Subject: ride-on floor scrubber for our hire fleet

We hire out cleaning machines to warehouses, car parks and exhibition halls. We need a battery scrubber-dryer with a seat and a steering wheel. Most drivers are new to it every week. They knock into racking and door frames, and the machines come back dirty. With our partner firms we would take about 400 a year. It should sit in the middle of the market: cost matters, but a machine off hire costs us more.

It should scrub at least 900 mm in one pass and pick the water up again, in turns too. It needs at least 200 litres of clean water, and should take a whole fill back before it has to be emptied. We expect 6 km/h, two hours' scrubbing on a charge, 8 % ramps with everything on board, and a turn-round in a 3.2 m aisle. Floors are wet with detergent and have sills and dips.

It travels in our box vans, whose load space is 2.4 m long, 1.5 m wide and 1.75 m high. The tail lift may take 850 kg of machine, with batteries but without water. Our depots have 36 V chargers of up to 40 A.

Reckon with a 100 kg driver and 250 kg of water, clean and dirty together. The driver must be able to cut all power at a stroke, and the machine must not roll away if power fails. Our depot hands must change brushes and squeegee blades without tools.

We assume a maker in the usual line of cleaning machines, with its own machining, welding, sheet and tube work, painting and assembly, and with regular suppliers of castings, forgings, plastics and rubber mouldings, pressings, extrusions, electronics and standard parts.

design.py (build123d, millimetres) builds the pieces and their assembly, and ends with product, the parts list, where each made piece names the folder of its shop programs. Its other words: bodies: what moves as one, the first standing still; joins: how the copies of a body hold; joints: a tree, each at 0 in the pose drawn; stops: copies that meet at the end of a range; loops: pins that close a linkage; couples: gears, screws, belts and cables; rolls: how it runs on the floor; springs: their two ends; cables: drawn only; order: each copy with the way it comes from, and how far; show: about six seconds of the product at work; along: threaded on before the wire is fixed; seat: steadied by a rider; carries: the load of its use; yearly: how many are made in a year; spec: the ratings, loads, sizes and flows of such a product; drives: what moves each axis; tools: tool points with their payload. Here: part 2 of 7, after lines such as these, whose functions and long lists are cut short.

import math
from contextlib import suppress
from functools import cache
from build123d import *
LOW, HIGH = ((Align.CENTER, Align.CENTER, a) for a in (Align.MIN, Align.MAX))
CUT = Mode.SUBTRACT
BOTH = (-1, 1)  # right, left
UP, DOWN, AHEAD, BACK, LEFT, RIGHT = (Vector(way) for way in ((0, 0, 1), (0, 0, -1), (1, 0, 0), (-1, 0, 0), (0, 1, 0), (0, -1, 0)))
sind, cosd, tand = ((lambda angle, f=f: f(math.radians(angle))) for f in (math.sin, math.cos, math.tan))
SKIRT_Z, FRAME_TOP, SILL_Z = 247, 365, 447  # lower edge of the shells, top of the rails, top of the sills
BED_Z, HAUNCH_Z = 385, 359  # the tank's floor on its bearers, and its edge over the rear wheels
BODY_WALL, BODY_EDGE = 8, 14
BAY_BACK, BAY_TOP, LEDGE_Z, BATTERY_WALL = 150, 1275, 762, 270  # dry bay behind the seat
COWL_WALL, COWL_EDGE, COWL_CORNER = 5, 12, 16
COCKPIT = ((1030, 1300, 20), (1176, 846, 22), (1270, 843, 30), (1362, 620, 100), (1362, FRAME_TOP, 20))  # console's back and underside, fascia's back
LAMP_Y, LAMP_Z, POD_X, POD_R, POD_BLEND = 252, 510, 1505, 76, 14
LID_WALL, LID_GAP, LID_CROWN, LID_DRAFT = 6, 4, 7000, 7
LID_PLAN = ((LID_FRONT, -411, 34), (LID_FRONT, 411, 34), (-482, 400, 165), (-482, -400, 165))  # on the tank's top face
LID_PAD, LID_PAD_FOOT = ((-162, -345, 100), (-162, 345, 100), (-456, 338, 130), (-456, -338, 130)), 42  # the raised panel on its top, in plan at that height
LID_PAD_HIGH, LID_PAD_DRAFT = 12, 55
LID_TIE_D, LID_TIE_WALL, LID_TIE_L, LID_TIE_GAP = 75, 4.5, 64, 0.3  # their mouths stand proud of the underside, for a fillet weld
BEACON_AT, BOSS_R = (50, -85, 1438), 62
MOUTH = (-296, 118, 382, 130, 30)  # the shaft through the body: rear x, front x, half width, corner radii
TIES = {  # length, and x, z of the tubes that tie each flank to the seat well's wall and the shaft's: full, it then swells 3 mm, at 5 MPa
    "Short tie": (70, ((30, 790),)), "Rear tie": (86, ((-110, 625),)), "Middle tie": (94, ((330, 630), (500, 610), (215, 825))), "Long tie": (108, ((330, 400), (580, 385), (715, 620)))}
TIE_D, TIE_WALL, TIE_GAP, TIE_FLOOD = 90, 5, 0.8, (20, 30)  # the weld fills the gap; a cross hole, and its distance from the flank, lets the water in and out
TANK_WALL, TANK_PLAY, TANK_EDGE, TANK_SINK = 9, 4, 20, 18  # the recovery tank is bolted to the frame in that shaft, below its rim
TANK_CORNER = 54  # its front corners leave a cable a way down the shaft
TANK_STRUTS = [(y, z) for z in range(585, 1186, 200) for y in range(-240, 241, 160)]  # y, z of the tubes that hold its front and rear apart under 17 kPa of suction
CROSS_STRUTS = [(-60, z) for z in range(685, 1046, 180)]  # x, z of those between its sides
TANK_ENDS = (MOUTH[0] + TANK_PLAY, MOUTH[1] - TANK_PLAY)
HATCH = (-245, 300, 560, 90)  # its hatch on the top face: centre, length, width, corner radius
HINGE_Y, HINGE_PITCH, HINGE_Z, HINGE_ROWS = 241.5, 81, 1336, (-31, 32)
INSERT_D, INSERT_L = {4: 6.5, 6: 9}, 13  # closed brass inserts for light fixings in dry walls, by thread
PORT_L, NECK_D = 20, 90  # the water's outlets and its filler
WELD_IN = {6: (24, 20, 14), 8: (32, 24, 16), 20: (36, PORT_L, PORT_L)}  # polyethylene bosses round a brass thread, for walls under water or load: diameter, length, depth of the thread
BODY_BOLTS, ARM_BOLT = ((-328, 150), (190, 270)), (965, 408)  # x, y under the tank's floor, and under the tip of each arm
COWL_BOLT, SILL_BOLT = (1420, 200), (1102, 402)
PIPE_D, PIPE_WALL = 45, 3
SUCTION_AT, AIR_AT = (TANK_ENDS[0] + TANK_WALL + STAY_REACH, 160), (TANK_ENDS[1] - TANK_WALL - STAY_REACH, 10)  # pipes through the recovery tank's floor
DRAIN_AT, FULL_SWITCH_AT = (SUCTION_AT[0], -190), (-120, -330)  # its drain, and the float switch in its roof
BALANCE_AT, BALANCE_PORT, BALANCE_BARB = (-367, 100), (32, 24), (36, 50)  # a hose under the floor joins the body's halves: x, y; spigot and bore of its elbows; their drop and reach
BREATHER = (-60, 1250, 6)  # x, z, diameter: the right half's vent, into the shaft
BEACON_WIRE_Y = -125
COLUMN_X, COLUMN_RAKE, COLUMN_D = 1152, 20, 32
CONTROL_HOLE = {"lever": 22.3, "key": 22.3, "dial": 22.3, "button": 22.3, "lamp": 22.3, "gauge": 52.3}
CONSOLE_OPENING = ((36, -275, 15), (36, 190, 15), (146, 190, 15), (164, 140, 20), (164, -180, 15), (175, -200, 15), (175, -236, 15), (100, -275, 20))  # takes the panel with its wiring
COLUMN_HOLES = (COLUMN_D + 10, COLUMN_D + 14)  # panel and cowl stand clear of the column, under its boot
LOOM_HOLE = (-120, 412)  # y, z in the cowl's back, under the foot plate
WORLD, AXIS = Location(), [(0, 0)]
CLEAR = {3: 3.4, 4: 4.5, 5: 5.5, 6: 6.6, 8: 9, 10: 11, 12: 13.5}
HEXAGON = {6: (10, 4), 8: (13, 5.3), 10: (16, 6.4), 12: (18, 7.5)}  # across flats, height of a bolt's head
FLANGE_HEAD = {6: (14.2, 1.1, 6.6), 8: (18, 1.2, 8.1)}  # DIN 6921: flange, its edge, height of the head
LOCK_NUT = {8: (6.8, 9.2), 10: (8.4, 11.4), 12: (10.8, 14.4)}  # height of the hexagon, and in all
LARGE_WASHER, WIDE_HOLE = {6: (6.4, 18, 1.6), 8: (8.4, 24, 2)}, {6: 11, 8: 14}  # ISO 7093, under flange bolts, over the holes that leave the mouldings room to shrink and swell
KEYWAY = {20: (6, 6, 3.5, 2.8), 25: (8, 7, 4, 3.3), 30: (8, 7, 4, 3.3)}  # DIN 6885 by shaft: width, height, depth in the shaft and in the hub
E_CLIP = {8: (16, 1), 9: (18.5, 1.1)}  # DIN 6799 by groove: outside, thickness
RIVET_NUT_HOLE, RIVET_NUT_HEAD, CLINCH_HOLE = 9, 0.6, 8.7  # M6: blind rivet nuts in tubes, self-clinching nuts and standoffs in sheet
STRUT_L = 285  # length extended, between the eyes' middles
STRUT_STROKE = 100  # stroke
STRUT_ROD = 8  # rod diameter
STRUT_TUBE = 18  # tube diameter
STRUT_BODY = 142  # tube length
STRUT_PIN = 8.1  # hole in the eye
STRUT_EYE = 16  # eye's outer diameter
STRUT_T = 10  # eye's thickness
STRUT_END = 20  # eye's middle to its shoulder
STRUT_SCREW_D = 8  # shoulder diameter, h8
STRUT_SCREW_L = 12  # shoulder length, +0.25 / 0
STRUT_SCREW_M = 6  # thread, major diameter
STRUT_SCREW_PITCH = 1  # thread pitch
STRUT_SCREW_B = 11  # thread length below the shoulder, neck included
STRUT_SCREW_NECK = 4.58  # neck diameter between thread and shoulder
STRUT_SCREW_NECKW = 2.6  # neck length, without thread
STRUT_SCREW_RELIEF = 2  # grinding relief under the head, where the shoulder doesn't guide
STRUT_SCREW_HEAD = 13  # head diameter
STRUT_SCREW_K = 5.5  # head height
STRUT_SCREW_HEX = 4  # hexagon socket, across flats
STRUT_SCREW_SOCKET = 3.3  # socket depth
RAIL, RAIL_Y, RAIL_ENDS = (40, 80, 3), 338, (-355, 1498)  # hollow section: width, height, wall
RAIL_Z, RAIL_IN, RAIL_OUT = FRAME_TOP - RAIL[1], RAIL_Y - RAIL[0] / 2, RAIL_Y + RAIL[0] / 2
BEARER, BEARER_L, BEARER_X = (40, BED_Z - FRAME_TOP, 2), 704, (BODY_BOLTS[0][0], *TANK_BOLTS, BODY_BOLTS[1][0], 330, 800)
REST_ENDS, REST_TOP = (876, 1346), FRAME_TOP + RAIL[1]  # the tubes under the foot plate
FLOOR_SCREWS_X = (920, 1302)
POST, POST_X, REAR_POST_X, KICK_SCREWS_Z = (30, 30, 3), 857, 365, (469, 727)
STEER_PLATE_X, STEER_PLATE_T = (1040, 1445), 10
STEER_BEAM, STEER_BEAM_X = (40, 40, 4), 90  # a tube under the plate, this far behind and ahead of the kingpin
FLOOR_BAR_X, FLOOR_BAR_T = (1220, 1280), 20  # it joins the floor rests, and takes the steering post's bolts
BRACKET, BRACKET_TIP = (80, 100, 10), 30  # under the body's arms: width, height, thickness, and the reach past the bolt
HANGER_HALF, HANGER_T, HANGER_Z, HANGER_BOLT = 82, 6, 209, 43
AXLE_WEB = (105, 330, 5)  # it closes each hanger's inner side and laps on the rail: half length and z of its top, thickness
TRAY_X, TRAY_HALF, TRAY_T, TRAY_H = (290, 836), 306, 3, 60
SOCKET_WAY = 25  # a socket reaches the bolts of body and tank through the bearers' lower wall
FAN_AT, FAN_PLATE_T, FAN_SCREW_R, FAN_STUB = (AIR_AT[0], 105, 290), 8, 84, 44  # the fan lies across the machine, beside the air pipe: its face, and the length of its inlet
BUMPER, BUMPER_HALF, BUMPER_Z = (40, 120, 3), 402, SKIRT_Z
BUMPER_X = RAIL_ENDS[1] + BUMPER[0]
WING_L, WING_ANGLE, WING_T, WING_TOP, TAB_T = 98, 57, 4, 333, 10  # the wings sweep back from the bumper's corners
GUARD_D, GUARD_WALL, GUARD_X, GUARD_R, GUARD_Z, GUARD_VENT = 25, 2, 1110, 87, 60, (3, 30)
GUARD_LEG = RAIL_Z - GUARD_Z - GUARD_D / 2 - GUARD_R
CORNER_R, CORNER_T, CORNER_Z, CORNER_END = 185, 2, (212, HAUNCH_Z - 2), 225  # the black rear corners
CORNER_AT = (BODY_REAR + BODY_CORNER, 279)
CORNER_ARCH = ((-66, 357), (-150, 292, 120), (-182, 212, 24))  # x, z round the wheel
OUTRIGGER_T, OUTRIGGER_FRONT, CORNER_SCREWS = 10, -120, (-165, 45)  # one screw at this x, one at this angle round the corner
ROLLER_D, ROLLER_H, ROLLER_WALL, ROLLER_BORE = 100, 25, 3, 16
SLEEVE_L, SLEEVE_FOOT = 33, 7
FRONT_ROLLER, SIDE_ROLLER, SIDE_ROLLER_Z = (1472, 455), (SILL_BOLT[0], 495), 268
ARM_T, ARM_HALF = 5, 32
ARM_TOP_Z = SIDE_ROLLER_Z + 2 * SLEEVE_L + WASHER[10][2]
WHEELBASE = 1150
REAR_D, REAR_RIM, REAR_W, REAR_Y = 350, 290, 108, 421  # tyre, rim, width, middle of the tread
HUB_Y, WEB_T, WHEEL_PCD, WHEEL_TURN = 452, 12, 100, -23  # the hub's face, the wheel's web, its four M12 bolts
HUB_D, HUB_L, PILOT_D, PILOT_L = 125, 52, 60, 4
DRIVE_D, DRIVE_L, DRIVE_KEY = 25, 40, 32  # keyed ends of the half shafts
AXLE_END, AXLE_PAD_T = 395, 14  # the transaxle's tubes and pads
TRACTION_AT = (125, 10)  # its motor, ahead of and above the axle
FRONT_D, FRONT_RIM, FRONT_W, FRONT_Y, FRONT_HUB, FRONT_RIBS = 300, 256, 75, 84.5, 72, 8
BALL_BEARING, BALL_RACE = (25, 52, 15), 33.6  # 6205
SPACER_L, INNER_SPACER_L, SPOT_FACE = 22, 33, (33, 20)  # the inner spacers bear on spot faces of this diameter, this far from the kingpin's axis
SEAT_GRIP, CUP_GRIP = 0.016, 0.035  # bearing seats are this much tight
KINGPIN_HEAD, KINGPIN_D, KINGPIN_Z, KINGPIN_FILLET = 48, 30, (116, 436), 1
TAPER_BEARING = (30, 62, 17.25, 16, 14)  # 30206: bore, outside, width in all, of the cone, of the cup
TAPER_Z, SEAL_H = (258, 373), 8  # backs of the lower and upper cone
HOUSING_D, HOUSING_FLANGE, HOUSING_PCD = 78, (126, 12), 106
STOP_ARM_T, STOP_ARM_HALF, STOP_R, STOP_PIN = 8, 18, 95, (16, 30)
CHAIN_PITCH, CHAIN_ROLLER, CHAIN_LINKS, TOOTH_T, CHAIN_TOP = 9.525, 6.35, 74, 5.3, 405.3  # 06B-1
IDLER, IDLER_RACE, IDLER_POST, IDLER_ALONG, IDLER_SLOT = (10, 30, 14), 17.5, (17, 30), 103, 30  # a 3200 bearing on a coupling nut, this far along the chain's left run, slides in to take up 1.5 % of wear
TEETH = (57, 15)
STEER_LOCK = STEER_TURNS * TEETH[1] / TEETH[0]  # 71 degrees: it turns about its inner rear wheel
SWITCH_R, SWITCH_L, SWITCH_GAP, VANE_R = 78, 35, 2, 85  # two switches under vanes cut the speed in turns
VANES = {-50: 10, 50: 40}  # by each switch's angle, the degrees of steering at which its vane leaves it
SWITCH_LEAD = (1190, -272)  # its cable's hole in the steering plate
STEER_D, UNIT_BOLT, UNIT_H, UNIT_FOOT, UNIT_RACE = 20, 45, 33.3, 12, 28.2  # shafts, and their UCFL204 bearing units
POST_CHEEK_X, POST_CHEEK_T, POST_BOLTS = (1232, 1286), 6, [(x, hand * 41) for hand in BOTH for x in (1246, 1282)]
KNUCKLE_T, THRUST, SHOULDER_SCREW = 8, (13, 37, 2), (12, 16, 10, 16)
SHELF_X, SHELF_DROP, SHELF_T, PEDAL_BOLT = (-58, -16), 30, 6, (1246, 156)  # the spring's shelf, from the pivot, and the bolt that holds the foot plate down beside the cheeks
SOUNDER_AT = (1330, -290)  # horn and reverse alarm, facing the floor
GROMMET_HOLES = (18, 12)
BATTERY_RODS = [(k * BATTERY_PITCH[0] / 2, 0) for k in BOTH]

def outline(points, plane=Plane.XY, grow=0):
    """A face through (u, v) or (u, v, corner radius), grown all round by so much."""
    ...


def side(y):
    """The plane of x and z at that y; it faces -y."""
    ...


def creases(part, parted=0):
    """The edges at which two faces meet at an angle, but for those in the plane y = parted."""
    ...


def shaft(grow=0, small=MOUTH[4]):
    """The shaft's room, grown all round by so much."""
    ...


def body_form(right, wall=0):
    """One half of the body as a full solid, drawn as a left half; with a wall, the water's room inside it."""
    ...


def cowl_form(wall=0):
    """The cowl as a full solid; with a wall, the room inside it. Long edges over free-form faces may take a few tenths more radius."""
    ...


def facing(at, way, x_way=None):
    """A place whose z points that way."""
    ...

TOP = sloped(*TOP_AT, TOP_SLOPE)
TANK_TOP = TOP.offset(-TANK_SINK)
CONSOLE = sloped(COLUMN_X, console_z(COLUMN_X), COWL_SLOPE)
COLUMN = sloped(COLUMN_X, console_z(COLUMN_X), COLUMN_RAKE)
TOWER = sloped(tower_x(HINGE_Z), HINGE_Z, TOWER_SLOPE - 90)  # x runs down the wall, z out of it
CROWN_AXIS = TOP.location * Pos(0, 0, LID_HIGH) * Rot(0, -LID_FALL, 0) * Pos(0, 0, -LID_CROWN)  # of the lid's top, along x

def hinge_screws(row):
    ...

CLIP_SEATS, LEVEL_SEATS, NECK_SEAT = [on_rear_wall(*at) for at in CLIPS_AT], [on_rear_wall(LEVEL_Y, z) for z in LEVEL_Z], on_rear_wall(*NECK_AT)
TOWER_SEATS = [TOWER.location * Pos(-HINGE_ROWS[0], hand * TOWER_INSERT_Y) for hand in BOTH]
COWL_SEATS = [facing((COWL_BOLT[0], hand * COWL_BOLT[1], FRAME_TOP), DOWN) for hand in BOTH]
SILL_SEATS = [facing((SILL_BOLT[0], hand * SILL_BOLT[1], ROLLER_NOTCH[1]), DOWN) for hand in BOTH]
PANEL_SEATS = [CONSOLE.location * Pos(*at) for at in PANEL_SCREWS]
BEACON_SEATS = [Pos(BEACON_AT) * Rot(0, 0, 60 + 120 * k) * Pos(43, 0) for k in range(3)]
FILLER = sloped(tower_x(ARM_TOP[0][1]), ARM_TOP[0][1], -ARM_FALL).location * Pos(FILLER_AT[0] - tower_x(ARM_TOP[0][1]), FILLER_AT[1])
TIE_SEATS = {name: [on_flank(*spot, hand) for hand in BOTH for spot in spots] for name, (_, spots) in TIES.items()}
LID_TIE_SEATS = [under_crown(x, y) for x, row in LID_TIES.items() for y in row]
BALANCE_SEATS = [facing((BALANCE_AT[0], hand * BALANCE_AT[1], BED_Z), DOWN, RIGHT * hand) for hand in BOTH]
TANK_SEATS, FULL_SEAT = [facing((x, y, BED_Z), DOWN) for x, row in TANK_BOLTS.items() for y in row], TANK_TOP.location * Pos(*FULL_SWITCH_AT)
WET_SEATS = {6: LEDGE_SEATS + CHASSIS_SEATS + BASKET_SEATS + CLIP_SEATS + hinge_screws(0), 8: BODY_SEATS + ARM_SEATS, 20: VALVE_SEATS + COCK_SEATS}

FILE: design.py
# Holes are (place on the outside, diameter, depth); they are drilled in jigs once the mouldings have shrunk.
BODY_HOLES = [*((p, WELD_IN[d][0], 12) for d, seats in WET_SEATS.items() for p in seats), *((p, INSERT_D[6], 14) for p in TOWER_SEATS), (FILLER, 32, 12),
              *((p, WELD_IN[6][0], 12) for p in LEVEL_SEATS), (NECK_SEAT * Pos(0, 0, 4), NECK_D, 16), (facing((BREATHER[0], -MOUTH[2], BREATHER[1]), LEFT), BREATHER[2], 12),
              *((p * Pos(0, 0, TIES[name][0] + BODY_WALL), TIE_D, 32) for name, seats in TIE_SEATS.items() for p in seats)]
BALANCE_HOLES = [(p, BALANCE_PORT[0], 12) for p in BALANCE_SEATS]
TANK_HOLES = [(p, d, TANK_WALL + 4) for d, places in (
    (PIPE_D, [facing((*at, BED_Z), DOWN) for at in (SUCTION_AT, AIR_AT, DRAIN_AT)]), (WELD_IN[8][0], TANK_SEATS), (WELD_IN[20][0], [FULL_SEAT]),
    (PIPE_D, [facing((x, *at), way) for x, way in zip(TANK_ENDS, (BACK, AHEAD)) for at in TANK_STRUTS]),
    (PIPE_D, [facing((x, hand * (MOUTH[2] - TANK_PLAY), z), LEFT * hand) for hand in BOTH for x, z in CROSS_STRUTS])) for p in places]
COWL_HOLES = [*((p, WELD_IN[8][0], 9) for p in COWL_SEATS), *((p, WELD_IN[6][0], 9) for p in SILL_SEATS), *((p, INSERT_D[6], 14) for p in PANEL_SEATS),
              *((facing((POD_X, hand * LAMP_Y, LAMP_Z), AHEAD), 96, 9) for hand in BOTH), (COLUMN.location * Pos(0, 0, 3), COLUMN_HOLES[1], 300),
              (facing((COCKPIT[-1][0], *LOOM_HOLE), BACK), 24, 9)]
LID_HOLES = [*((p, WELD_IN[6][0], 14) for p in hinge_screws(1)), *((p, INSERT_D[4], 14) for p in BEACON_SEATS), (Pos(BEACON_AT), 12, 9), (TOWER.location * Pos(-HINGE_ROWS[1], BEACON_WIRE_Y), 6, 9),
             *((p * Pos(0, 0, LID_TIE_L), LID_TIE_D, 24) for p in LID_TIE_SEATS)]


def bore(holes):
    """Drills such holes in the part that is being built."""
    add([(place * Pos(0, 0, -depth) * Solid.make_cylinder(d / 2, depth + 1)) for place, d, depth in holes], mode=CUT, clean=False)


def hollowed(outer, inner, hole, wall):
    """The shell between a form and the room inside it; a hole through a flat wall joins their two skins."""
    way = hole[0] * Pos(0, 0, -wall) * Solid.make_cylinder(hole[1] / 2, wall)
    ends = way.faces().filter_by(GeomType.PLANE).sort_by_distance(hole[0].position)
    pierced = [f.make_holes([end.outer_wire()]) if f.geom_type == GeomType.PLANE and f.is_inside(end.center()) else f for form, end in zip((outer, inner), ends) for f in form.faces()]
    return Solid(Shell([*pierced, *way.faces().filter_by(GeomType.CYLINDER)]))


# The one-piece body is too large for the oven: two halves, each a closed tank, are welded back to back in a groove down the middle, which stays dry
def body_half(right):
    shell = hollowed(body_form(right), body_form(right, BODY_WALL), BALANCE_HOLES[1], BODY_WALL)
    with BuildPart() as half:
        add(shell.mirror(Plane.XZ) if right else shell)
        bore([hole for hole in BODY_HOLES if (hole[0].position.Y < 0) == right])
    return half.part


def make_body_right():
    return body_half(True)


def make_body_left():
    return body_half(False)


def make_cowl():
    shell = hollowed(cowl_form(), cowl_form(COWL_WALL), COWL_HOLES[-1], COWL_WALL)
    with BuildPart() as cowl:
        add(shell)
        bore(COWL_HOLES[:-1])
        extrude(outline(CONSOLE_OPENING, CONSOLE.offset(1)), -COWL_WALL - 3, mode=CUT, clean=False)
    return cowl.part


def lid_crown(sink):
    """The cylinder of the lid's crowned top, or one that lies so far under it."""
    return CROWN_AXIS * Rot(0, 90, 0) * Pos(0, 0, -600) * Solid.make_cylinder(LID_CROWN - sink, 700)


def lid_pad(wall):
    """The raised panel, on a foot that lies inside the lid."""
    with BuildPart() as pad:
        extrude(outline(LID_PAD, TOP.offset(LID_PAD_FOOT - wall), -wall * tand(45 - LID_PAD_DRAFT / 2)), LID_PAD_FOOT, taper=LID_PAD_DRAFT)
        add(lid_crown(wall - LID_PAD_HIGH), mode=Mode.INTERSECT)
        fillet(pad.faces().filter_by(GeomType.CYLINDER).sort_by(SortBy.AREA)[-1].edges(), 24 - wall)
    return pad.part


@cache
def lid_form(wall=0):
    with BuildPart() as lid:
        extrude(outline(LID_PLAN, TOP.offset(LID_GAP + wall), -wall * (1 + tand(LID_DRAFT))), 100, taper=LID_DRAFT)
        add(lid_crown(wall), mode=Mode.INTERSECT)
        fillet([e for e in creases(lid.part, 999) if TOP.to_local_coords(e.center()).Z > 30], 24 - wall)
        fillet(creases(lid.part, 999), 9 - wall)
        add(lid_pad(wall))
        fillet(creases(lid.part, 999), 12 + wall)
        with BuildPart(mode=Mode.PRIVATE) as boss, Locations(Pos(BEACON_AT) * Pos(0, 0, -wall) * Rot(0, 0, 180)):
            Cone(BOSS_R + 14 - wall * 0.8, BOSS_R - wall * 0.8, 60, align=HIGH)
            fillet(boss.edges().sort_by(Axis.Z)[-1], 9 - wall)
        add(boss.part)
        fillet(creases(lid.part, 999), 8 + wall)
    return lid.part


def make_lid():
    with BuildPart() as lid:
        add(lid_form())
        add(lid_form(LID_WALL), mode=CUT)
        bore(LID_HOLES)
    return lid.part


@cache
def tank_form(wall=0):
    room = shaft(-TANK_PLAY - wall, TANK_CORNER)
    with BuildPart() as tank:
        add(room)
        split(bisect_by=Plane.XY.offset(BED_Z + wall), keep=Keep.TOP)
        split(bisect_by=TANK_TOP.offset(-wall), keep=Keep.BOTTOM)
        fillet(creases(tank.part, 999), TANK_EDGE - wall)
    return tank.part


def make_recovery_tank():
    with BuildPart() as tank:
        add(tank_form())
        add(tank_form(TANK_WALL), mode=CUT)
        with BuildSketch(TANK_TOP), Locations((HATCH[0], 0)):
            RectangleRounded(*HATCH[1:])
        extrude(amount=-TANK_WALL - 2, mode=CUT)
        bore(TANK_HOLES)
    return tank.part


# ---------------------------------------------------------------- features
def slab(points, thickness, plane=Plane.XY, mode=Mode.ADD):
    extrude(outline(points, plane), thickness, mode=mode)


def spin(points, mode=Mode.ADD):
    """Revolves a half section of (r, z) about z."""
    revolve(outline(points, Plane.XZ), Axis.Z, mode=mode)


def peg(d, length, *places, mode=Mode.ADD):
    """A cylinder along z from each place."""
    with Locations(*places or [Location()]):
        Cylinder(d / 2, length, align=LOW, mode=mode)


def block(x, y, z, radius=0, along=Axis.Z, mode=Mode.ADD):
    """A box over three ranges, rounded on its edges along one axis."""
    (x0, x1), (y0, y1), (z0, z1) = sorted(x), sorted(y), sorted(z)
    box = Solid.make_box(x1 - x0, y1 - y0, z1 - z0, Plane((x0, y0, z0)))
    add(box.fillet(radius, box.edges().filter_by(along) if along else box.edges()) if radius else box, mode=mode)


def pierce(d, spots, plane=Plane.XY, through=2000):
    """Holes square to a plane, right through."""
    peg(d, through, *(plane.location * Pos(u, v, -through / 2) for u, v in spots), mode=CUT)


def hexagon(across, height, z=0, mode=Mode.ADD):
    slab([tuple(polar(across / 2 / cosd(30), 60 * k))[:2] for k in range(6)], height, Plane.XY.offset(z), mode)


def polar(radius, angle, z=0):
    return Vector(radius * cosd(angle), radius * sind(angle), z)


def circle_of(count, radius, first=0):
    return [tuple(polar(radius, first + 360 * k / count))[:2] for k in range(count)]


def mirrored(points):
    """A left half of an outline, and then the right half on the way back."""
    return [*points, *((x, -y, *rest) for x, y, *rest in points[::-1] if y)]


def span(half):
    return -half, half


def turned(start, outside, inside=(), lead=0.6):
    """A round piece along z from start: (diameter, z at which it ends) outside and inside, with a lead-in on each outer corner."""
    def run(steps):
        return [Vector(d / 2, z) for (d, end), begin in zip(steps, [start] + [z for _, z in steps]) for z in (begin, end)]
    corners, points = run(outside) + run(inside or [(0, outside[-1][1])])[::-1], []
    for before, here, after in zip(corners[-1:] + corners, corners, corners[1:] + corners[:1]):
        come, go = here - before, after - here
        edged = here.X and come.cross(go).Z > 0 and min(come.length, go.length) > 2.6 * lead
        points += [here - come.normalized() * lead, here + go.normalized() * lead] if edged else [here]
    spin([(p.X, p.Y) for p in points])


def strip(line, thickness):
    """The section of a bent strip: one face runs through (u, v) or (u, v, inside radius), the other lies to its left."""
    spots, near, far = [Vector(p[0], p[1]) for p in line], [], []
    ways = [(b - a).normalized() for a, b in zip(spots, spots[1:])]
    for spot, point, come, go in zip(spots, line, ways[:1] + ways, ways + ways[-1:]):
        other = spot + UP.cross(come + go) * (thickness / (1 + come.dot(go)))
        inner = point[2] if len(point) > 2 else 0
        radii = (inner + thickness, inner)[::1 if come.cross(go).Z > 0 else -1] if inner else (0, 0)
        near.append((spot.X, spot.Y, radii[0]))
        far.append((other.X, other.Y, radii[1]))
    return near + far[::-1]


def flange(start, end, tip, thickness):
    """Folds a plate that lies on z = 0, left of start to end, up or down to the height tip; the inside radius is its thickness."""
    along = Vector(end) - Vector(start)
    out = (2 if tip > 0 else 1) * thickness
    slab(strip([(0, 0), (out, 0, thickness), (out, tip)], thickness), along.length, Plane(Vector(end), x_dir=along.cross(UP), z_dir=-along))


def box_tube(size, length, plane):
    """A hollow section (size along the plane's x, along its y, wall), centred on the plane."""
    w, h, wall = size
    face = outline([(u * w / 2, v * h / 2, 2 * wall) for u, v in ((-1, -1), (1, -1), (1, 1), (-1, 1))], plane.offset(-length / 2))
    extrude(face, length)
    extrude(outline([(u * (w / 2 - wall), v * (h / 2 - wall), wall) for u, v in ((-1, -1), (1, -1), (1, 1), (-1, 1))], plane.offset(-length / 2)), length, mode=CUT)


def lug(reach, half, thickness):
    """A plate with a round end about its origin, whose foot is welded on at x = -reach."""
    slab(mirrored([(half, half, half), (-reach, half)]), thickness)


def key_seat(shaft, z, length):
    """The closed keyway on a shaft's +x side."""
    width, _, depth, _ = KEYWAY[shaft]
    slab([(u * width / 2, z + v * length / 2, width / 2) for u, v in ((-1, -1), (1, -1), (1, 1), (-1, 1))], depth + 1, Plane.YZ.offset(shaft / 2 - depth), CUT)


def key_slot(shaft):
    """The keyway through a hub, on its +x side."""
    width, _, _, depth = KEYWAY[shaft]
    block((0, shaft / 2 + depth), span(width / 2), span(500), mode=CUT)


def key_place(shaft, z):
    return facing((shaft / 2 - KEYWAY[shaft][2], 0, z), AHEAD, UP)


# ---------------------------------------------------------------- standard parts
def shank(d, length, top=0):
    spin([(0, -length), (0.4 * d, -length), (d / 2, 0.1 * d - length), (d / 2, top), (0, top)])


def flats(across, height, z=0):
    """A hexagon with chamfered corners."""
    corner, edge = across / 2 / cosd(30) + 0.01, min(0.06 * across, height / 4)
    blank = Solid.revolve(outline([(0, z), (across / 2 - 0.02, z), (corner, z + edge), (corner, z + height - edge), (across / 2 - 0.02, z + height), (0, z + height)], Plane.XZ), 360, Axis.Z)
    add(blank & Solid.extrude(outline(circle_of(6, across / 2 / cosd(30)), Plane.XY.offset(z)), UP * height))


def make_hex_bolt(d, length):
    with BuildPart() as bolt:
        flats(*HEXAGON[d])
        shank(d, length)
    return bolt.part


def make_flange_bolt(d, length):
    (flange_d, edge, height), across = FLANGE_HEAD[d], HEXAGON[d][0]
    with BuildPart() as bolt:
        spin([(0, 0), (flange_d / 2, 0), (flange_d / 2, edge), (0.48 * across, 2 * edge), (0, 2 * edge)])
        flats(across, height)
        shank(d, length)
    return bolt.part


def make_button_screw(d, length):
    head, height = 1.75 * d, 0.55 * d
    with BuildPart() as screw:
        spin([(0, 0), (head / 2, 0), (head / 2, 0.15 * height), (0.38 * head, 0.72 * height, 0.5 * d), (0.2 * head, height), (0, height)])
        shank(d, length)
        hexagon(round(0.62 * d), height, 0.4 * height, CUT)
    return screw.part


def make_cap_screw(d, length):
    with BuildPart() as screw:
        turned(0, [({5: 8.5, 6: 10, 8: 13}[d], d)], lead=0.3)
        shank(d, length)
        hexagon(round(0.8 * d), d, d / 2, CUT)
    return screw.part


def make_sunk_screw(d, length):
    with BuildPart() as screw:
        spin([(0, 0), (0, -0.62 * d), (d / 2, -0.62 * d), (1.12 * d, 0)])
        shank(d, length, -0.5 * d)
        hexagon(round(0.62 * d), d, -0.4 * d, CUT)
    return screw.part


def make_pan_screw(d, length):
    head, height = {3: (5.6, 2.4), 4: (8, 3.1)}[d]
    with BuildPart() as screw:
        spin([(0, 0), (head / 2, 0), (head / 2, height, 0.6 * height), (0, height)])
        shank(d, length)
        for x, y in ((0.3 * head, 0.06 * head), (0.06 * head, 0.3 * head)):
            block(span(x), span(y), (0.45 * height, height), mode=CUT)
    return screw.part


def make_set_screw(d, length):
    with BuildPart() as screw:
        shank(d, length)
        hexagon(d / 2, d, -0.39 * length, CUT)
    return screw.part


def make_wing_screw(d, length):
    with BuildPart() as screw:
        spin([(0, 0), (d, 0), (0.85 * d, 1.3 * d), (0, 1.3 * d)])
        for hand in BOTH:
            slab([(hand * 0.6 * d, 0.3 * d), (hand * 2.9 * d, 1.7 * d, 0.6 * d), (hand * 1.9 * d, 3 * d, 0.6 * d), (hand * 0.6 * d, 1.2 * d)], 0.4 * d, side(0.2 * d))
        shank(d, length)
    return screw.part


def make_star_knob(size, d, stud=0):
    """DIN 6336, with a stud or tapped right through."""
    height = 0.63 * size
    with BuildPart() as knob:
        spin([(0, 0), (0.22 * size, 0), (0.22 * size, height / 2), (size / 2, 0.6 * height), (size / 2, height, 0.08 * size), (0, height)])
        pierce(0.3 * size, circle_of(7, 0.53 * size))
        shank(d, stud) if stud else peg(d, height, mode=CUT)
    return knob.part


def make_lock_nut(d):
    steel, height = LOCK_NUT[d]
    with BuildPart() as nut:
        flats(HEXAGON[d][0], steel)
        spin([(0, steel), (0.47 * HEXAGON[d][0], steel), (0.4 * HEXAGON[d][0], height), (0, height)])
        peg(d, height, mode=CUT)
    return nut.part


def make_nut(d, across, height):
    with BuildPart() as nut:
        flats(across, height)
        peg(d, height, mode=CUT)
    return nut.part


def make_rivet_nut():
    with BuildPart() as nut:
        turned(-13.9, [(RIVET_NUT_HOLE, 0), (9.9, RIVET_NUT_HEAD)], [(6, -7.4), (7.2, RIVET_NUT_HEAD)], lead=0.4)
    return nut.part


def make_clinch_nut():
    with BuildPart() as nut:
        turned(-0.9, [(CLINCH_HOLE, 0), (11, 4)], [(6, 4)], lead=0.1)
    return nut.part


def make_rod(d, length):
    with BuildPart() as rod:
        shank(d, length)
    return rod.part


def make_swing_pin():
    """A shoulder screw, ISO 7379."""
    d, length, thread, reach = SHOULDER_SCREW
    head, height = 1.5 * d, 0.75 * d
    with BuildPart() as screw:
        turned(-length - reach, [(thread, -length), (d - 0.03, 0), (head, height)], lead=0.4)
        hexagon(d / 2, height, height / 2, CUT)
    return screw.part


def make_ring(bore, outside, height):
    """A washer, spacer, round nut or seal."""
    with BuildPart() as ring:
        peg(outside, height)
        peg(bore, height, mode=CUT)
    return ring.part


def make_insert(d):
    with BuildPart() as insert:
        turned(-INSERT_L, [(INSERT_D[d], 0)], lead=0.4)
        peg(d, INSERT_L, Pos(0, 0, 1.2 - INSERT_L), mode=CUT)
    return insert.part


def make_weld_boss(d):
    outside, length, depth = WELD_IN[d]
    with BuildPart() as boss:
        turned(-length, [(outside, 0)], lead=0.8)
        peg(d, depth, Pos(0, 0, -depth), mode=CUT)
    return boss.part


def make_e_clip(groove):
    outside, thickness = E_CLIP[groove]
    with BuildPart() as clip:
        add(make_ring(groove, outside, thickness))
        slab([(0, -0.42 * groove), (outside, -0.42 * groove), (outside, 0.42 * groove), (0, 0.42 * groove)], thickness, mode=CUT)
    return clip.part


def make_circlip(groove, width, thickness):
    """DIN 471."""
    with BuildPart() as clip:
        peg(groove + 1.6 * width, thickness, Pos(0.2 * width, 0))
        block((-groove / 2 - 1.45 * width, -groove / 3), span(2 * width), (0, thickness), 1.5)
        pierce(groove, [(0, 0)])
        pierce(2, [(-groove / 2 - 0.6 * width, hand * 1.35 * width) for hand in BOTH])
        block((-groove, 0), span(0.7 * width), (0, thickness), mode=CUT)
    return clip.part


def make_key(shaft, length):
    width, height, _, _ = KEYWAY[shaft]
    with BuildPart() as key:
        with BuildSketch():
            SlotOverall(length, width)
        extrude(amount=height)
    return key.part


def make_pin(d, length, bore=0):
    """A dowel, or with a bore a slotted spring pin."""
    with BuildPart() as pin:
        turned(0, [(d, length)], [(bore, length)] if bore else (), lead=0.12 * d)
        if bore:
            block(span(0.06 * d), (-d, 0), (0, length), mode=CUT)
    return pin.part


def make_flanged_bush(bore, outside, length, collar, thickness):
    with BuildPart() as bush:
        turned(thickness - length, [(outside, 0), (collar, thickness)], [(bore + 0.06, thickness)], lead=0.3)
    return bush.part


def strut_helper(x, way):
    with BuildPart() as eye:  # a flat eye at x, its neck pointing along way
        Cylinder(STRUT_EYE / 2, STRUT_T)
        with Locations((way * (STRUT_END - 3) / 2, 0, 0)):
            Box(STRUT_END - 3, 0.8 * STRUT_EYE, STRUT_T)
        with Locations(Location((way * (STRUT_END - 1.5), 0, 0), (0, 90, 0))):
            Cylinder(0.45 * STRUT_EYE, 3)  # the round shoulder
        Cylinder(STRUT_PIN / 2, STRUT_T, mode=Mode.SUBTRACT)
    return eye.part.moved(Location((x, 0, 0)))


def make_strut_tube():
    with BuildPart() as tube:
        with Locations(Location((STRUT_END, 0, 0), (0, 90, 0))):
            Cylinder(STRUT_TUBE / 2, STRUT_BODY, align=(Align.CENTER, Align.CENTER, Align.MIN))
        fillet(tube.faces().sort_by(Axis.X)[0].edges(), 0.2 * STRUT_TUBE)
        fillet(tube.faces().sort_by(Axis.X)[-1].edges(), 0.1 * STRUT_TUBE)
        with Locations(Location((STRUT_END + STRUT_BODY - 0.6 * STRUT_TUBE, 0, 0), (0, 90, 0))):
            Torus(STRUT_TUBE / 2 + 0.6, 1.2, mode=Mode.SUBTRACT)  # the groove rolled in to hold the rod's guide
        with Locations(Location((STRUT_END + STRUT_BODY, 0, 0), (0, 90, 0))):
            Cylinder(STRUT_ROD / 2 + 0.1, STRUT_BODY - 6, align=(Align.CENTER, Align.CENTER, Align.MAX), mode=Mode.SUBTRACT)
        add(strut_helper(0, 1))
    return tube.part


def make_strut_rod():
    with BuildPart() as rod:
        with Locations(Location((STRUT_L - STRUT_END, 0, 0), (0, 90, 0))):
            Cylinder(STRUT_ROD / 2, STRUT_L - 2 * STRUT_END - 8 - STRUT_STROKE, align=(Align.CENTER, Align.CENTER, Align.MAX))  # its inner end stops short of the tube's end when pushed in
        add(strut_helper(STRUT_L, -1))
    return rod.part


def make_strut_screw_screw():
    down = (Align.CENTER, Align.CENTER, Align.MAX)
    with BuildPart() as screw:
        with Locations((0, 0, STRUT_SCREW_L + STRUT_SCREW_K)):
            Cylinder(STRUT_SCREW_HEAD / 2, STRUT_SCREW_K, align=down)
        chamfer(screw.edges().group_by(Axis.Z)[-1], 0.04 * STRUT_SCREW_HEAD)
        with BuildSketch(Plane.XY.offset(STRUT_SCREW_L + STRUT_SCREW_K)):
            RegularPolygon(STRUT_SCREW_HEX / 2, 6, major_radius=False)
        extrude(amount=-STRUT_SCREW_SOCKET, mode=Mode.SUBTRACT)
        with Locations((0, 0, STRUT_SCREW_L)):
            Cylinder(0.47 * STRUT_SCREW_D, STRUT_SCREW_RELIEF, align=down)
        with Locations((0, 0, STRUT_SCREW_L - STRUT_SCREW_RELIEF)):
            Cylinder(STRUT_SCREW_D / 2, STRUT_SCREW_L - STRUT_SCREW_RELIEF, align=down)  # the ground shoulder
        chamfer(screw.edges().group_by(Axis.Z)[0], 0.03 * STRUT_SCREW_D)
        Cylinder(STRUT_SCREW_NECK / 2, STRUT_SCREW_NECKW, align=down)
        with Locations((0, 0, -STRUT_SCREW_NECKW)):
            Cylinder(STRUT_SCREW_M / 2, STRUT_SCREW_B - STRUT_SCREW_NECKW, align=down)  # the thread, at its major diameter
        chamfer(screw.edges().group_by(Axis.Z)[0], 0.6 * STRUT_SCREW_PITCH)
    return screw.part


def make_bearing_ring(bore, outside, width):
    with BuildPart() as ring:
        turned(0, [(outside, width)], [(bore, width)], lead=0.3)
    return ring.part


# ---------------------------------------------------------------- frame: one MIG weldment, powder coated
def make_rail():
    with BuildPart() as rail:
        box_tube(RAIL, RAIL_ENDS[1] - RAIL_ENDS[0], Plane.YZ)
    return rail.part


def make_cross_member():
    with BuildPart() as member:
        box_tube(RAIL, 2 * RAIL_IN, side(0))
        peg(5, RAIL[1], Pos(0, RAIL_IN / 2, -RAIL[1]), mode=CUT)  # vent
    return member.part


def make_bearer():
    with BuildPart() as bearer:
        box_tube(BEARER, BEARER_L, side(0))
        spots = [(0, 0), *((0, hand * y) for _, y in BODY_BOLTS for hand in BOTH)]
        pierce(WIDE_HOLE[8], spots)
        peg(SOCKET_WAY, BEARER[1], *(Pos(x, y, -BEARER[1]) for x, y in spots), mode=CUT)
    return bearer.part


def make_floor_rest():
    with BuildPart() as rest:
        box_tube(RAIL, REST_ENDS[1] - REST_ENDS[0], Plane.YZ)
        peg(RIVET_NUT_HOLE, RAIL[1], *(Pos(x - sum(REST_ENDS) / 2, 0) for x in FLOOR_SCREWS_X), mode=CUT)
    return rest.part


def make_seat_post():
    with BuildPart() as post:
        box_tube(POST, LEDGE_Z - FRAME_TOP, Plane.XY)
        peg(RIVET_NUT_HOLE, POST[0], *(facing((0, 0, z - (LEDGE_Z + FRAME_TOP) / 2), AHEAD) for z in KICK_SCREWS_Z), mode=CUT)
    return post.part


def make_seat_beam():
    with BuildPart() as beam:
        box_tube(POST, 2 * RAIL_Y - POST[0], side(0))
        peg(5, POST[1], Pos(0, 0, -POST[1]), mode=CUT)  # vent
    return beam.part

def make_steering_plate():
    """Its origin is on the kingpin's axis."""
    rear, front = (x - WHEELBASE for x in STEER_PLATE_X)
    with BuildPart() as plate:
        block((rear, front), span(RAIL_IN), (0, STEER_PLATE_T))
        pierce(HOUSING_D + 0.4, AXIS)
        pierce(CLEAR[10], HOUSING_BOLTS)
        pierce(STOP_PIN[0] + 0.2, STOP_PINS)
        pierce(CONTROL_HOLE["button"], [(SOUNDER_AT[0] - WHEELBASE, SOUNDER_AT[1])])
        pierce(STEER_D + 16, [(CHAIN_CENTRES, 0)])
        pierce(10, [(CHAIN_CENTRES, hand * UNIT_BOLT) for hand in BOTH])
        pierce(WIDE_HOLE[8], [(COWL_BOLT[0] - WHEELBASE, hand * COWL_BOLT[1]) for hand in BOTH])
        pierce(12.5, SWITCH_SPOTS)
        with BuildSketch(), Locations(IDLER_AT - polar(IDLER_SLOT / 2 - 1, 90 - CHAIN_LEAN)):
            SlotCenterToCenter(IDLER_SLOT + 2, CLEAR[10], rotation=90 - CHAIN_LEAN)
        extrude(amount=STEER_PLATE_T, mode=CUT)
        pierce(GROMMET_HOLES[1], [(SWITCH_LEAD[0] - WHEELBASE, SWITCH_LEAD[1])])
    return plate.part


def make_steering_beam():
    with BuildPart() as beam:
        box_tube(STEER_BEAM, 2 * RAIL_IN, side(0))
        peg(5, STEER_BEAM[1], Pos(0, RAIL_IN / 2, -STEER_BEAM[1]), mode=CUT)  # vent
    return beam.part


def make_floor_bar():
    """A lobe takes each front bolt, and the large sprocket goes in past its hollow rear edge."""
    (rear, front), (x, y) = FLOOR_BAR_X, POST_BOLTS[-1]
    with BuildPart() as bar:
        slab(mirrored([(front, y - 21, 8), (x + 13, y - 9, 8), (x + 13, y + 9, 8), (front, y + 21, 8), (front, RAIL_IN), (rear, RAIL_IN)]), FLOOR_BAR_T)
        pierce(2 * pitch_radius(TEETH[0]) + 13, [(WHEELBASE, 0)])
        pierce(10, [*POST_BOLTS, PEDAL_BOLT])
    return bar.part


def make_arm_bracket():
    """Its origin is on the bolt, under the arm; its upright laps on the rail's inner side."""
    (width, height, thickness), rail = BRACKET, RAIL_IN - ARM_BOLT[1]
    with BuildPart() as bracket:
        slab(strip([(BRACKET_TIP, 0), (rail, 0, 1.6 * thickness), (rail, height)], thickness), width, Plane.YZ.offset(-width / 2))
        block(span(width / 2), (2 * rail, BRACKET_TIP), (-thickness, height), 12, mode=Mode.INTERSECT)
        pierce(WIDE_HOLE[8], AXIS)
    return bracket.part


def make_axle_web():
    half, top, thickness = AXLE_WEB
    with BuildPart() as web:
        slab([(-HANGER_HALF, 0, 14), (HANGER_HALF, 0, 14), (half, top - HANGER_Z, 8), (-half, top - HANGER_Z, 8)], thickness)
    return web.part


def make_axle_hanger():
    with BuildPart() as hanger:
        top, radius = RAIL_Z - HANGER_Z, 8
        slab(strip([(-HANGER_HALF, top), (-HANGER_HALF, 0, radius), (HANGER_HALF, 0, radius), (HANGER_HALF, top)], HANGER_T), RAIL[0], side(RAIL[0] / 2))
        pierce(CLEAR[10], [(k * HANGER_BOLT, 0) for k in BOTH])
    return hanger.part


def make_battery_tray():
    x, y = (TRAY_X[1] - TRAY_X[0]) / 2 - 2 * TRAY_T, TRAY_HALF - 2 * TRAY_T
    corners = [(x, 3 - y), (x, y - 3), (x - 3, y), (3 - x, y), (-x, y - 3), (-x, 3 - y), (3 - x, -y), (x - 3, -y)]
    with BuildPart() as tray:
        slab(corners, TRAY_T)
        for start, end in zip(corners[::2], corners[1::2]):
            flange(start, end, TRAY_H, TRAY_T)
        pierce(CLEAR[8], BATTERY_RODS)
    return tray.part


def make_fan_plate():
    """Its origin is on the fan's axis, and y is up; it hangs on edge under two bearers."""
    rear, front, top = BEARER_X[2] - BEARER[0] / 2 - FAN_AT[0], BEARER_X[3] + BEARER[0] / 2 - FAN_AT[0], FRAME_TOP - FAN_AT[2]
    ear, (x, y) = FAN_SCREW_R + 14, circle_of(3, FAN_SCREW_R)[1]
    with BuildPart() as plate:
        slab([(rear, top), (x - 30, top), (x - 20, y + 14, 8), (x + 20, y + 14, 8), (x + 30, top), (front, top), (ear, 10, 20), (ear, -14, 12), (x + 8, -y - 15, 10), (x - 12, -y - 11, 10), (rear, top - 20, 8)], FAN_PLATE_T)
        pierce(PIPE_D + 5, AXIS)
        pierce(6, circle_of(3, FAN_SCREW_R))
    return plate.part


def make_bumper():
    with BuildPart() as bumper:
        box_tube(BUMPER, 2 * BUMPER_HALF - 2 * BUMPER[2], side(0))
        peg(5, BUMPER[1], Pos(0, 0, -BUMPER[1]), mode=CUT)  # vent
    return bumper.part


def make_bumper_cap():
    with BuildPart() as cap:
        block(span(BUMPER[0] / 2), span(BUMPER[1] / 2), (0, BUMPER[2]), 2 * BUMPER[2])
    return cap.part


def make_bumper_wing():
    with BuildPart() as wing:
        slab([(0, 0), (WING_L, 0, 4), (WING_L, WING_TOP - BUMPER_Z), (0, WING_TOP - BUMPER_Z)], WING_T)
    return wing.part


def make_roller_tab():
    """Its origin is on the roller's axis; it lies on the wing, against the bumper's cap."""
    x, y = BUMPER_X - FRONT_ROLLER[0], BUMPER_HALF - FRONT_ROLLER[1]
    with BuildPart() as tab:
        slab([(x - BUMPER[0] + 4, y), (x, y), (8, 22, 16), (-26, 6, 10), (-16, -18, 8)], TAB_T)
        pierce(10, AXIS)
    return tab.part


def make_guard():
    with BuildPart() as guard:
        with BuildLine(Plane.XZ) as path:
            Line((-GUARD_R, 0), (-GUARD_R, -GUARD_LEG))
            CenterArc((0, -GUARD_LEG), GUARD_R, 180, 180)
            Line((GUARD_R, -GUARD_LEG), (GUARD_R, 0))
        with BuildSketch(), Locations((-GUARD_R, 0)):
            Circle(GUARD_D / 2)
            Circle(GUARD_D / 2 - GUARD_WALL, mode=CUT)
        sweep(path=path.line)
        peg(GUARD_VENT[0], GUARD_D, facing((-GUARD_R, 0, -GUARD_VENT[1]), AHEAD), mode=CUT)
    return guard.part


CORNER_SCREW_PLACES = [facing((CORNER_SCREWS[0] - CORNER_AT[0], CORNER_R, 0), LEFT), facing(polar(CORNER_R, 90 + CORNER_SCREWS[1]), polar(1, 90 + CORNER_SCREWS[1]))]


def make_outrigger():
    """Its origin is the centre of the body's rear corner; it carries the corner cover."""
    reach, rail = CORNER_R - CORNER_T, RAIL_OUT - CORNER_AT[1]
    with BuildPart() as plate:
        slab([(OUTRIGGER_FRONT - CORNER_AT[0], 0), (OUTRIGGER_FRONT - CORNER_AT[0], reach, 3), (-reach, reach, reach), (-reach, 0)], OUTRIGGER_T)
        block(span(reach + 1), (-1, rail), (0, OUTRIGGER_T), mode=CUT)
        block((-reach, RAIL_ENDS[0] - CORNER_AT[0]), (0, reach), (0, OUTRIGGER_T), mode=CUT)
        peg(5, 16, *(Pos(0, 0, OUTRIGGER_T / 2) * place * Pos(0, 0, -CORNER_T - 16) for place in CORNER_SCREW_PLACES), mode=CUT)
    return plate.part


def corner_cover(hand):
    front, (low, high) = CORNER_ARCH[0][0] - CORNER_AT[0], CORNER_Z
    plan = strip([(front, CORNER_R), (-CORNER_R, CORNER_R, CORNER_R - CORNER_T), (-CORNER_R, CORNER_END - CORNER_AT[1])], CORNER_T)
    arch = [(front + 1, high - low), (front, high - low), (front, high - low - 8), *((x - CORNER_AT[0], z - low, *r) for x, z, *r in CORNER_ARCH[1:]), (2, 0), (2, -1), (front + 1, -1)]
    with BuildPart() as cover:
        slab(plan, high - low)
        slab(arch, 10, side(CORNER_R + 2), CUT)
        peg(CLEAR[5], 8, *(Pos(0, 0, high - low - OUTRIGGER_T / 2) * place * Pos(0, 0, -6) for place in CORNER_SCREW_PLACES), mode=CUT)
        if hand < 0:
            mirror(about=Plane.XZ, mode=Mode.REPLACE)
    return cover.part


def make_corner_cover_right():
    return corner_cover(-1)


def make_corner_cover_left():
    return corner_cover(1)


def make_roller_web():
    with BuildPart() as web:
        block(span(ARM_HALF + 6), (SIDE_ROLLER_Z - ARM_T - 8 - ARM_TOP_Z, ARM_T + 8), (0, ARM_T), 3)
    return web.part


def make_roller_arm():
    """Its origin is on the rollers' axis, and x points in toward the rail."""
    root = SIDE_ROLLER[1] - RAIL_OUT - ARM_T
    with BuildPart() as arm:
        slab(mirrored([(root, ARM_HALF), (40, ARM_HALF, 30), (-18, 18, 14)]), ARM_T)
        pierce(CLEAR[10], AXIS)
        pierce(WIDE_HOLE[6], [(SIDE_ROLLER[1] - SILL_BOLT[1], 0)])
    return arm.part


def make_roller():
    """Open underneath, with ribs from hub to tread."""
    r, hub, draft = ROLLER_D / 2, ROLLER_BORE / 2 + ROLLER_WALL, ROLLER_H * tand(1)
    deck = ROLLER_H - ROLLER_WALL
    with BuildPart() as roller:
        spin([(ROLLER_BORE / 2 + 0.25, 0), (hub, 0), (hub + draft, deck, 1.5), (r - ROLLER_WALL - draft, deck, 1.5), (r - ROLLER_WALL, 0), (r, 0), (r - draft, ROLLER_H, 4), (ROLLER_BORE / 2, ROLLER_H)])
        for k in range(6):
            slab([(-1, deck + 1), (-0.7, 3), (0.7, 3), (1, deck + 1)], r - hub - 0.9, Plane(polar(hub - 1, 60 * k), x_dir=polar(1, 60 * k + 90), z_dir=polar(1, 60 * k)))
    return roller.part


def make_roller_sleeve():
    with BuildPart() as sleeve:
        turned(0, [(24, SLEEVE_FOOT), (ROLLER_BORE - 0.3, SLEEVE_L)], [(10.5, SLEEVE_L)], lead=0.4)
    return sleeve.part


# ---------------------------------------------------------------- rear axle
def make_transaxle():
    """Differential, two gear stages, motor and brake, along y through the axle's centre."""
    across = lambda y, x=0, z=0: facing((x, y, z), LEFT)
    pad = HANGER_Z - REAR_D / 2
    with BuildPart() as axle:
        peg(54, 2 * AXLE_END, across(-AXLE_END))
        add(across(-20) * Solid.revolve(outline([(0, -110), (34, -110), (50, -62, 20), (85, -55, 14), (85, 55, 14), (50, 62, 20), (34, 110), (0, 110)], Plane.XZ), 360, Axis.Z))
        slab([(0, -84), (TRACTION_AT[0] + 72, TRACTION_AT[1] - 72, 70), (TRACTION_AT[0] + 72, TRACTION_AT[1] + 72, 70), (0, 84)], 84, side(14))
        peg(130, 200, across(-270, *TRACTION_AT))
        peg(138, 14, across(-270, *TRACTION_AT), across(-84, *TRACTION_AT))
        peg(96, 40, across(-310, *TRACTION_AT))
        block((TRACTION_AT[0] - 22, TRACTION_AT[0] + 22), (-250, -200), (TRACTION_AT[1], TRACTION_AT[1] + 80), 4)  # terminal box
        for hand in BOTH:
            block(span(HANGER_BOLT + 14), (hand * RAIL_IN, hand * RAIL_OUT), (pad - AXLE_PAD_T, pad), 5)
            peg(30.2, 60, facing((0, hand * AXLE_END, 0), RIGHT * hand), mode=CUT)
        pierce(CLEAR[10], [(k * HANGER_BOLT, hand * RAIL_Y) for k in BOTH for hand in BOTH])
    return axle.part


def make_half_shaft():
    """The outer end, from 60 mm inside the transaxle's tube; z = 0 is its shoulder."""
    with BuildPart() as shaft:
        turned(AXLE_END - HUB_Y + HUB_L - 59.9, [(30, 0), (DRIVE_D, DRIVE_L)])
        key_seat(DRIVE_D, DRIVE_L / 2, DRIVE_KEY)
        peg(10, 26, Pos(0, 0, DRIVE_L - 26), mode=CUT)
    return shaft.part


def make_wheel_hub():
    with BuildPart() as hub:
        turned(0, [(50, HUB_L - 14), (HUB_D, HUB_L), (PILOT_D - 0.1, HUB_L + PILOT_L)], [(DRIVE_D + 0.03, DRIVE_L + 1), (42, HUB_L + PILOT_L)])
        key_slot(DRIVE_D)
        pierce(12, circle_of(4, WHEEL_PCD / 2))
    return hub.part


def make_rear_wheel():
    """z = 0 is the face that lies on the hub."""
    inner, outer, r = REAR_Y - REAR_W / 2 - HUB_Y, REAR_Y + REAR_W / 2 - HUB_Y, REAR_RIM / 2
    with BuildPart() as wheel:
        spin([(0, PILOT_L + 1), (PILOT_D / 2, PILOT_L + 1), (PILOT_D / 2, 0.6), (PILOT_D / 2 + 0.6, 0), (HUB_D / 2 + 4, 0), (HUB_D / 2 + 9, 3), (r - 11, 3, 8), (r - 8, inner), (r, inner),
              (r, outer), (r - 12, outer), (r - 17, WEB_T, 6), (0, WEB_T)])
        pierce(CLEAR[12], circle_of(4, WHEEL_PCD / 2))
    return wheel.part


def tyre(size, rim, width):
    with BuildPart() as tread:
        spin([(rim / 2, -width / 2), (size / 2, -width / 2, 9), (size / 2, width / 2, 9), (rim / 2, width / 2)])
    return tread.part


def make_rear_tyre():
    return tyre(REAR_D, REAR_RIM, REAR_W)


# ---------------------------------------------------------------- front wheels and steering
def pitch_radius(teeth):
    return CHAIN_PITCH / 2 / sind(180 / teeth)


CHAIN_FREE = CHAIN_LINKS - sum(TEETH) / 2
CHAIN_CENTRES = round(CHAIN_PITCH / 4 * (CHAIN_FREE + math.sqrt(CHAIN_FREE ** 2 - 2 * ((TEETH[0] - TEETH[1]) / math.pi) ** 2)), 1)
JOINT_S = (COLUMN_X - WHEELBASE - CHAIN_CENTRES) / sind(COLUMN_RAKE)  # where the column meets the upright shaft
JOINT_Z = COLUMN.origin.Z + JOINT_S * cosd(COLUMN_RAKE)
HOUSING_BOLTS = circle_of(4, HOUSING_PCD / 2, 45)
STOP_PINS = [tuple(polar(-STOP_R, hand * (STEER_LOCK + math.degrees(math.asin((STOP_ARM_HALF + STOP_PIN[0] / 2) / STOP_R)))))[:2] for hand in BOTH]
KINGPIN_KEY_Z, SHAFT_KEY_Z = (TAPER_Z[1] + CHAIN_TOP) / 2 - 1, CHAIN_TOP + 7
SEATS_Z = [SPOT_FACE[1] + INNER_SPACER_L + k * (BALL_BEARING[2] + SPACER_L) - FRONT_Y for k in (0, 1)]  # where each bearing begins, from the wheel's middle
SWITCH_SPOTS = [tuple(polar(SWITCH_R, angle))[:2] for angle in VANES]
CHAIN_LEAN, CHAIN_PLATE = math.degrees(math.asin((pitch_radius(TEETH[0]) - pitch_radius(TEETH[1])) / CHAIN_CENTRES)), 4.1  # of its straight runs; half the height of its plates
IDLER_AT = polar(pitch_radius(TEETH[0]) + CHAIN_PLATE + IDLER[1] / 2, 90 - CHAIN_LEAN) + polar(IDLER_ALONG, -CHAIN_LEAN)  # on a new chain


def make_front_tyre():
    return tyre(FRONT_D, FRONT_RIM, FRONT_W)


def make_front_wheel():
    """A dished web with ribs on its outer side; z = 0 is the middle of the tread."""
    r, half, hub, seat = FRONT_RIM / 2, FRONT_W / 2, FRONT_HUB / 2, (BALL_BEARING[1] - SEAT_GRIP) / 2
    low, high, land = SEATS_Z[0] - 2, half - 3, SEATS_Z[0] + BALL_BEARING[2]
    with BuildPart() as wheel:
        spin([(seat + 0.6, low), (hub - 1, low), (hub + 1, -3, 6), (r - 11, 5, 6), (r - 7, -half), (r, -half), (r, half), (r - 7, half), (r - 10, 20, 8), (hub + 1, 7, 6), (hub - 1, high),
              (seat + 0.6, high), (seat, high - 0.6), (seat, SEATS_Z[1]), (seat - 3, SEATS_Z[1]), (seat - 3, land), (seat, land), (seat, low + 0.6)])
        for k in range(FRONT_RIBS):
            ends = [Plane(polar(at, 360 / FRONT_RIBS * k), x_dir=polar(1, 360 / FRONT_RIBS * k + 90), z_dir=polar(1, 360 / FRONT_RIBS * k)) for at in (hub - 3, r - 6)]
            loft([outline([(-2.5, foot), (2.5, foot), (2, top), (-2, top)], plane) for plane, (foot, top) in zip(ends, ((3, 14), (12, 28)))], ruled=True)
    return wheel.part


def make_hub_cap():
    with BuildPart() as cap:
        spin([(0, 0), (23.5, 0), (23.5, -7), (BALL_BEARING[1] / 2 - 0.3, -7), (BALL_BEARING[1] / 2 + 0.15, -6), (BALL_BEARING[1] / 2 + 0.15, 0), (28, 0), (27, 2, 1.5), (0, 3)])
    return cap.part


def make_front_axle():
    groove = FRONT_Y + SEATS_Z[1] + BALL_BEARING[2]
    d, end = BALL_BEARING[0] - 0.01, groove + 4
    with BuildPart() as axle:
        turned(-end, [(d, -groove - 1.3), (23.9, -groove), (d, groove), (23.9, groove + 1.3), (d, end)])
        pierce(8, AXIS, Plane.YZ)
    return axle.part


def axle_spacer(length):
    with BuildPart() as spacer:
        turned(0, [(32, length)], [(BALL_BEARING[0] + 0.3, length)], lead=0.4)
    return spacer.part


def make_axle_spacer():
    return axle_spacer(SPACER_L)


def make_inner_spacer():
    return axle_spacer(INNER_SPACER_L)


def make_kingpin():
    """z is the height over the floor."""
    cone = TAPER_BEARING[3]
    with BuildPart() as pin:
        turned(KINGPIN_Z[0], [(KINGPIN_HEAD, TAPER_Z[0]), (KINGPIN_D + SEAT_GRIP, TAPER_Z[0] + cone + 2), (KINGPIN_D - 0.04, CHAIN_TOP - 2), (21.6, CHAIN_TOP + 2.15), (24, KINGPIN_Z[1])], lead=0.9)
        fillet([e for e in pin.edges().filter_by(GeomType.CIRCLE) if abs(e.arc_center.Z - TAPER_Z[0]) < 0.01 and e.radius < KINGPIN_D / 2 + 0.1], KINGPIN_FILLET)
        pierce(BALL_BEARING[0], [(0, FRONT_D / 2)], side(0))
        peg(SPOT_FACE[0], KINGPIN_HEAD, *(facing((0, hand * SPOT_FACE[1], FRONT_D / 2), LEFT * hand) for hand in BOTH), mode=CUT)
        pierce(8, [(0, FRONT_D / 2)], Plane.YZ)
        key_seat(KINGPIN_D, KINGPIN_KEY_Z, 25)
    return pin.part


def make_kingpin_housing():
    """z is the height over the floor."""
    seat, width = TAPER_BEARING[1] - CUP_GRIP, TAPER_BEARING[2]
    under, top = FRAME_TOP - STEER_PLATE_T, TAPER_Z[1] - 3
    with BuildPart() as housing:
        turned(TAPER_Z[0] - SEAL_H - 1, [(HOUSING_D, under - HOUSING_FLANGE[1]), (HOUSING_FLANGE[0], under), (HOUSING_D, top)], [(seat, TAPER_Z[0] + width), (seat - 9, TAPER_Z[1] - width), (seat, top)], lead=0.8)
        pierce(10, HOUSING_BOLTS)
    return housing.part


def make_taper_cup():
    _, outside, _, _, cup = TAPER_BEARING
    with BuildPart() as ring:
        spin([(25, 0), (outside / 2 - 0.8, 0), (outside / 2, 0.8), (outside / 2, cup), (25 + cup * tand(14), cup)])
    return ring.part


def make_taper_cone():
    """The inner ring with its rollers, in the cup's coordinates."""
    bore, _, width, cone, cup = TAPER_BEARING
    with BuildPart() as ring:
        spin([(bore / 2, width - cone), (19, width - cone), (24.97 + 2 * tand(14), 2), (24.97 + cup * tand(14), cup), (22.5, cup + 1), (22.5, width), (bore / 2 + 1.2, width), (bore / 2, width - 1.2)])
    return ring.part
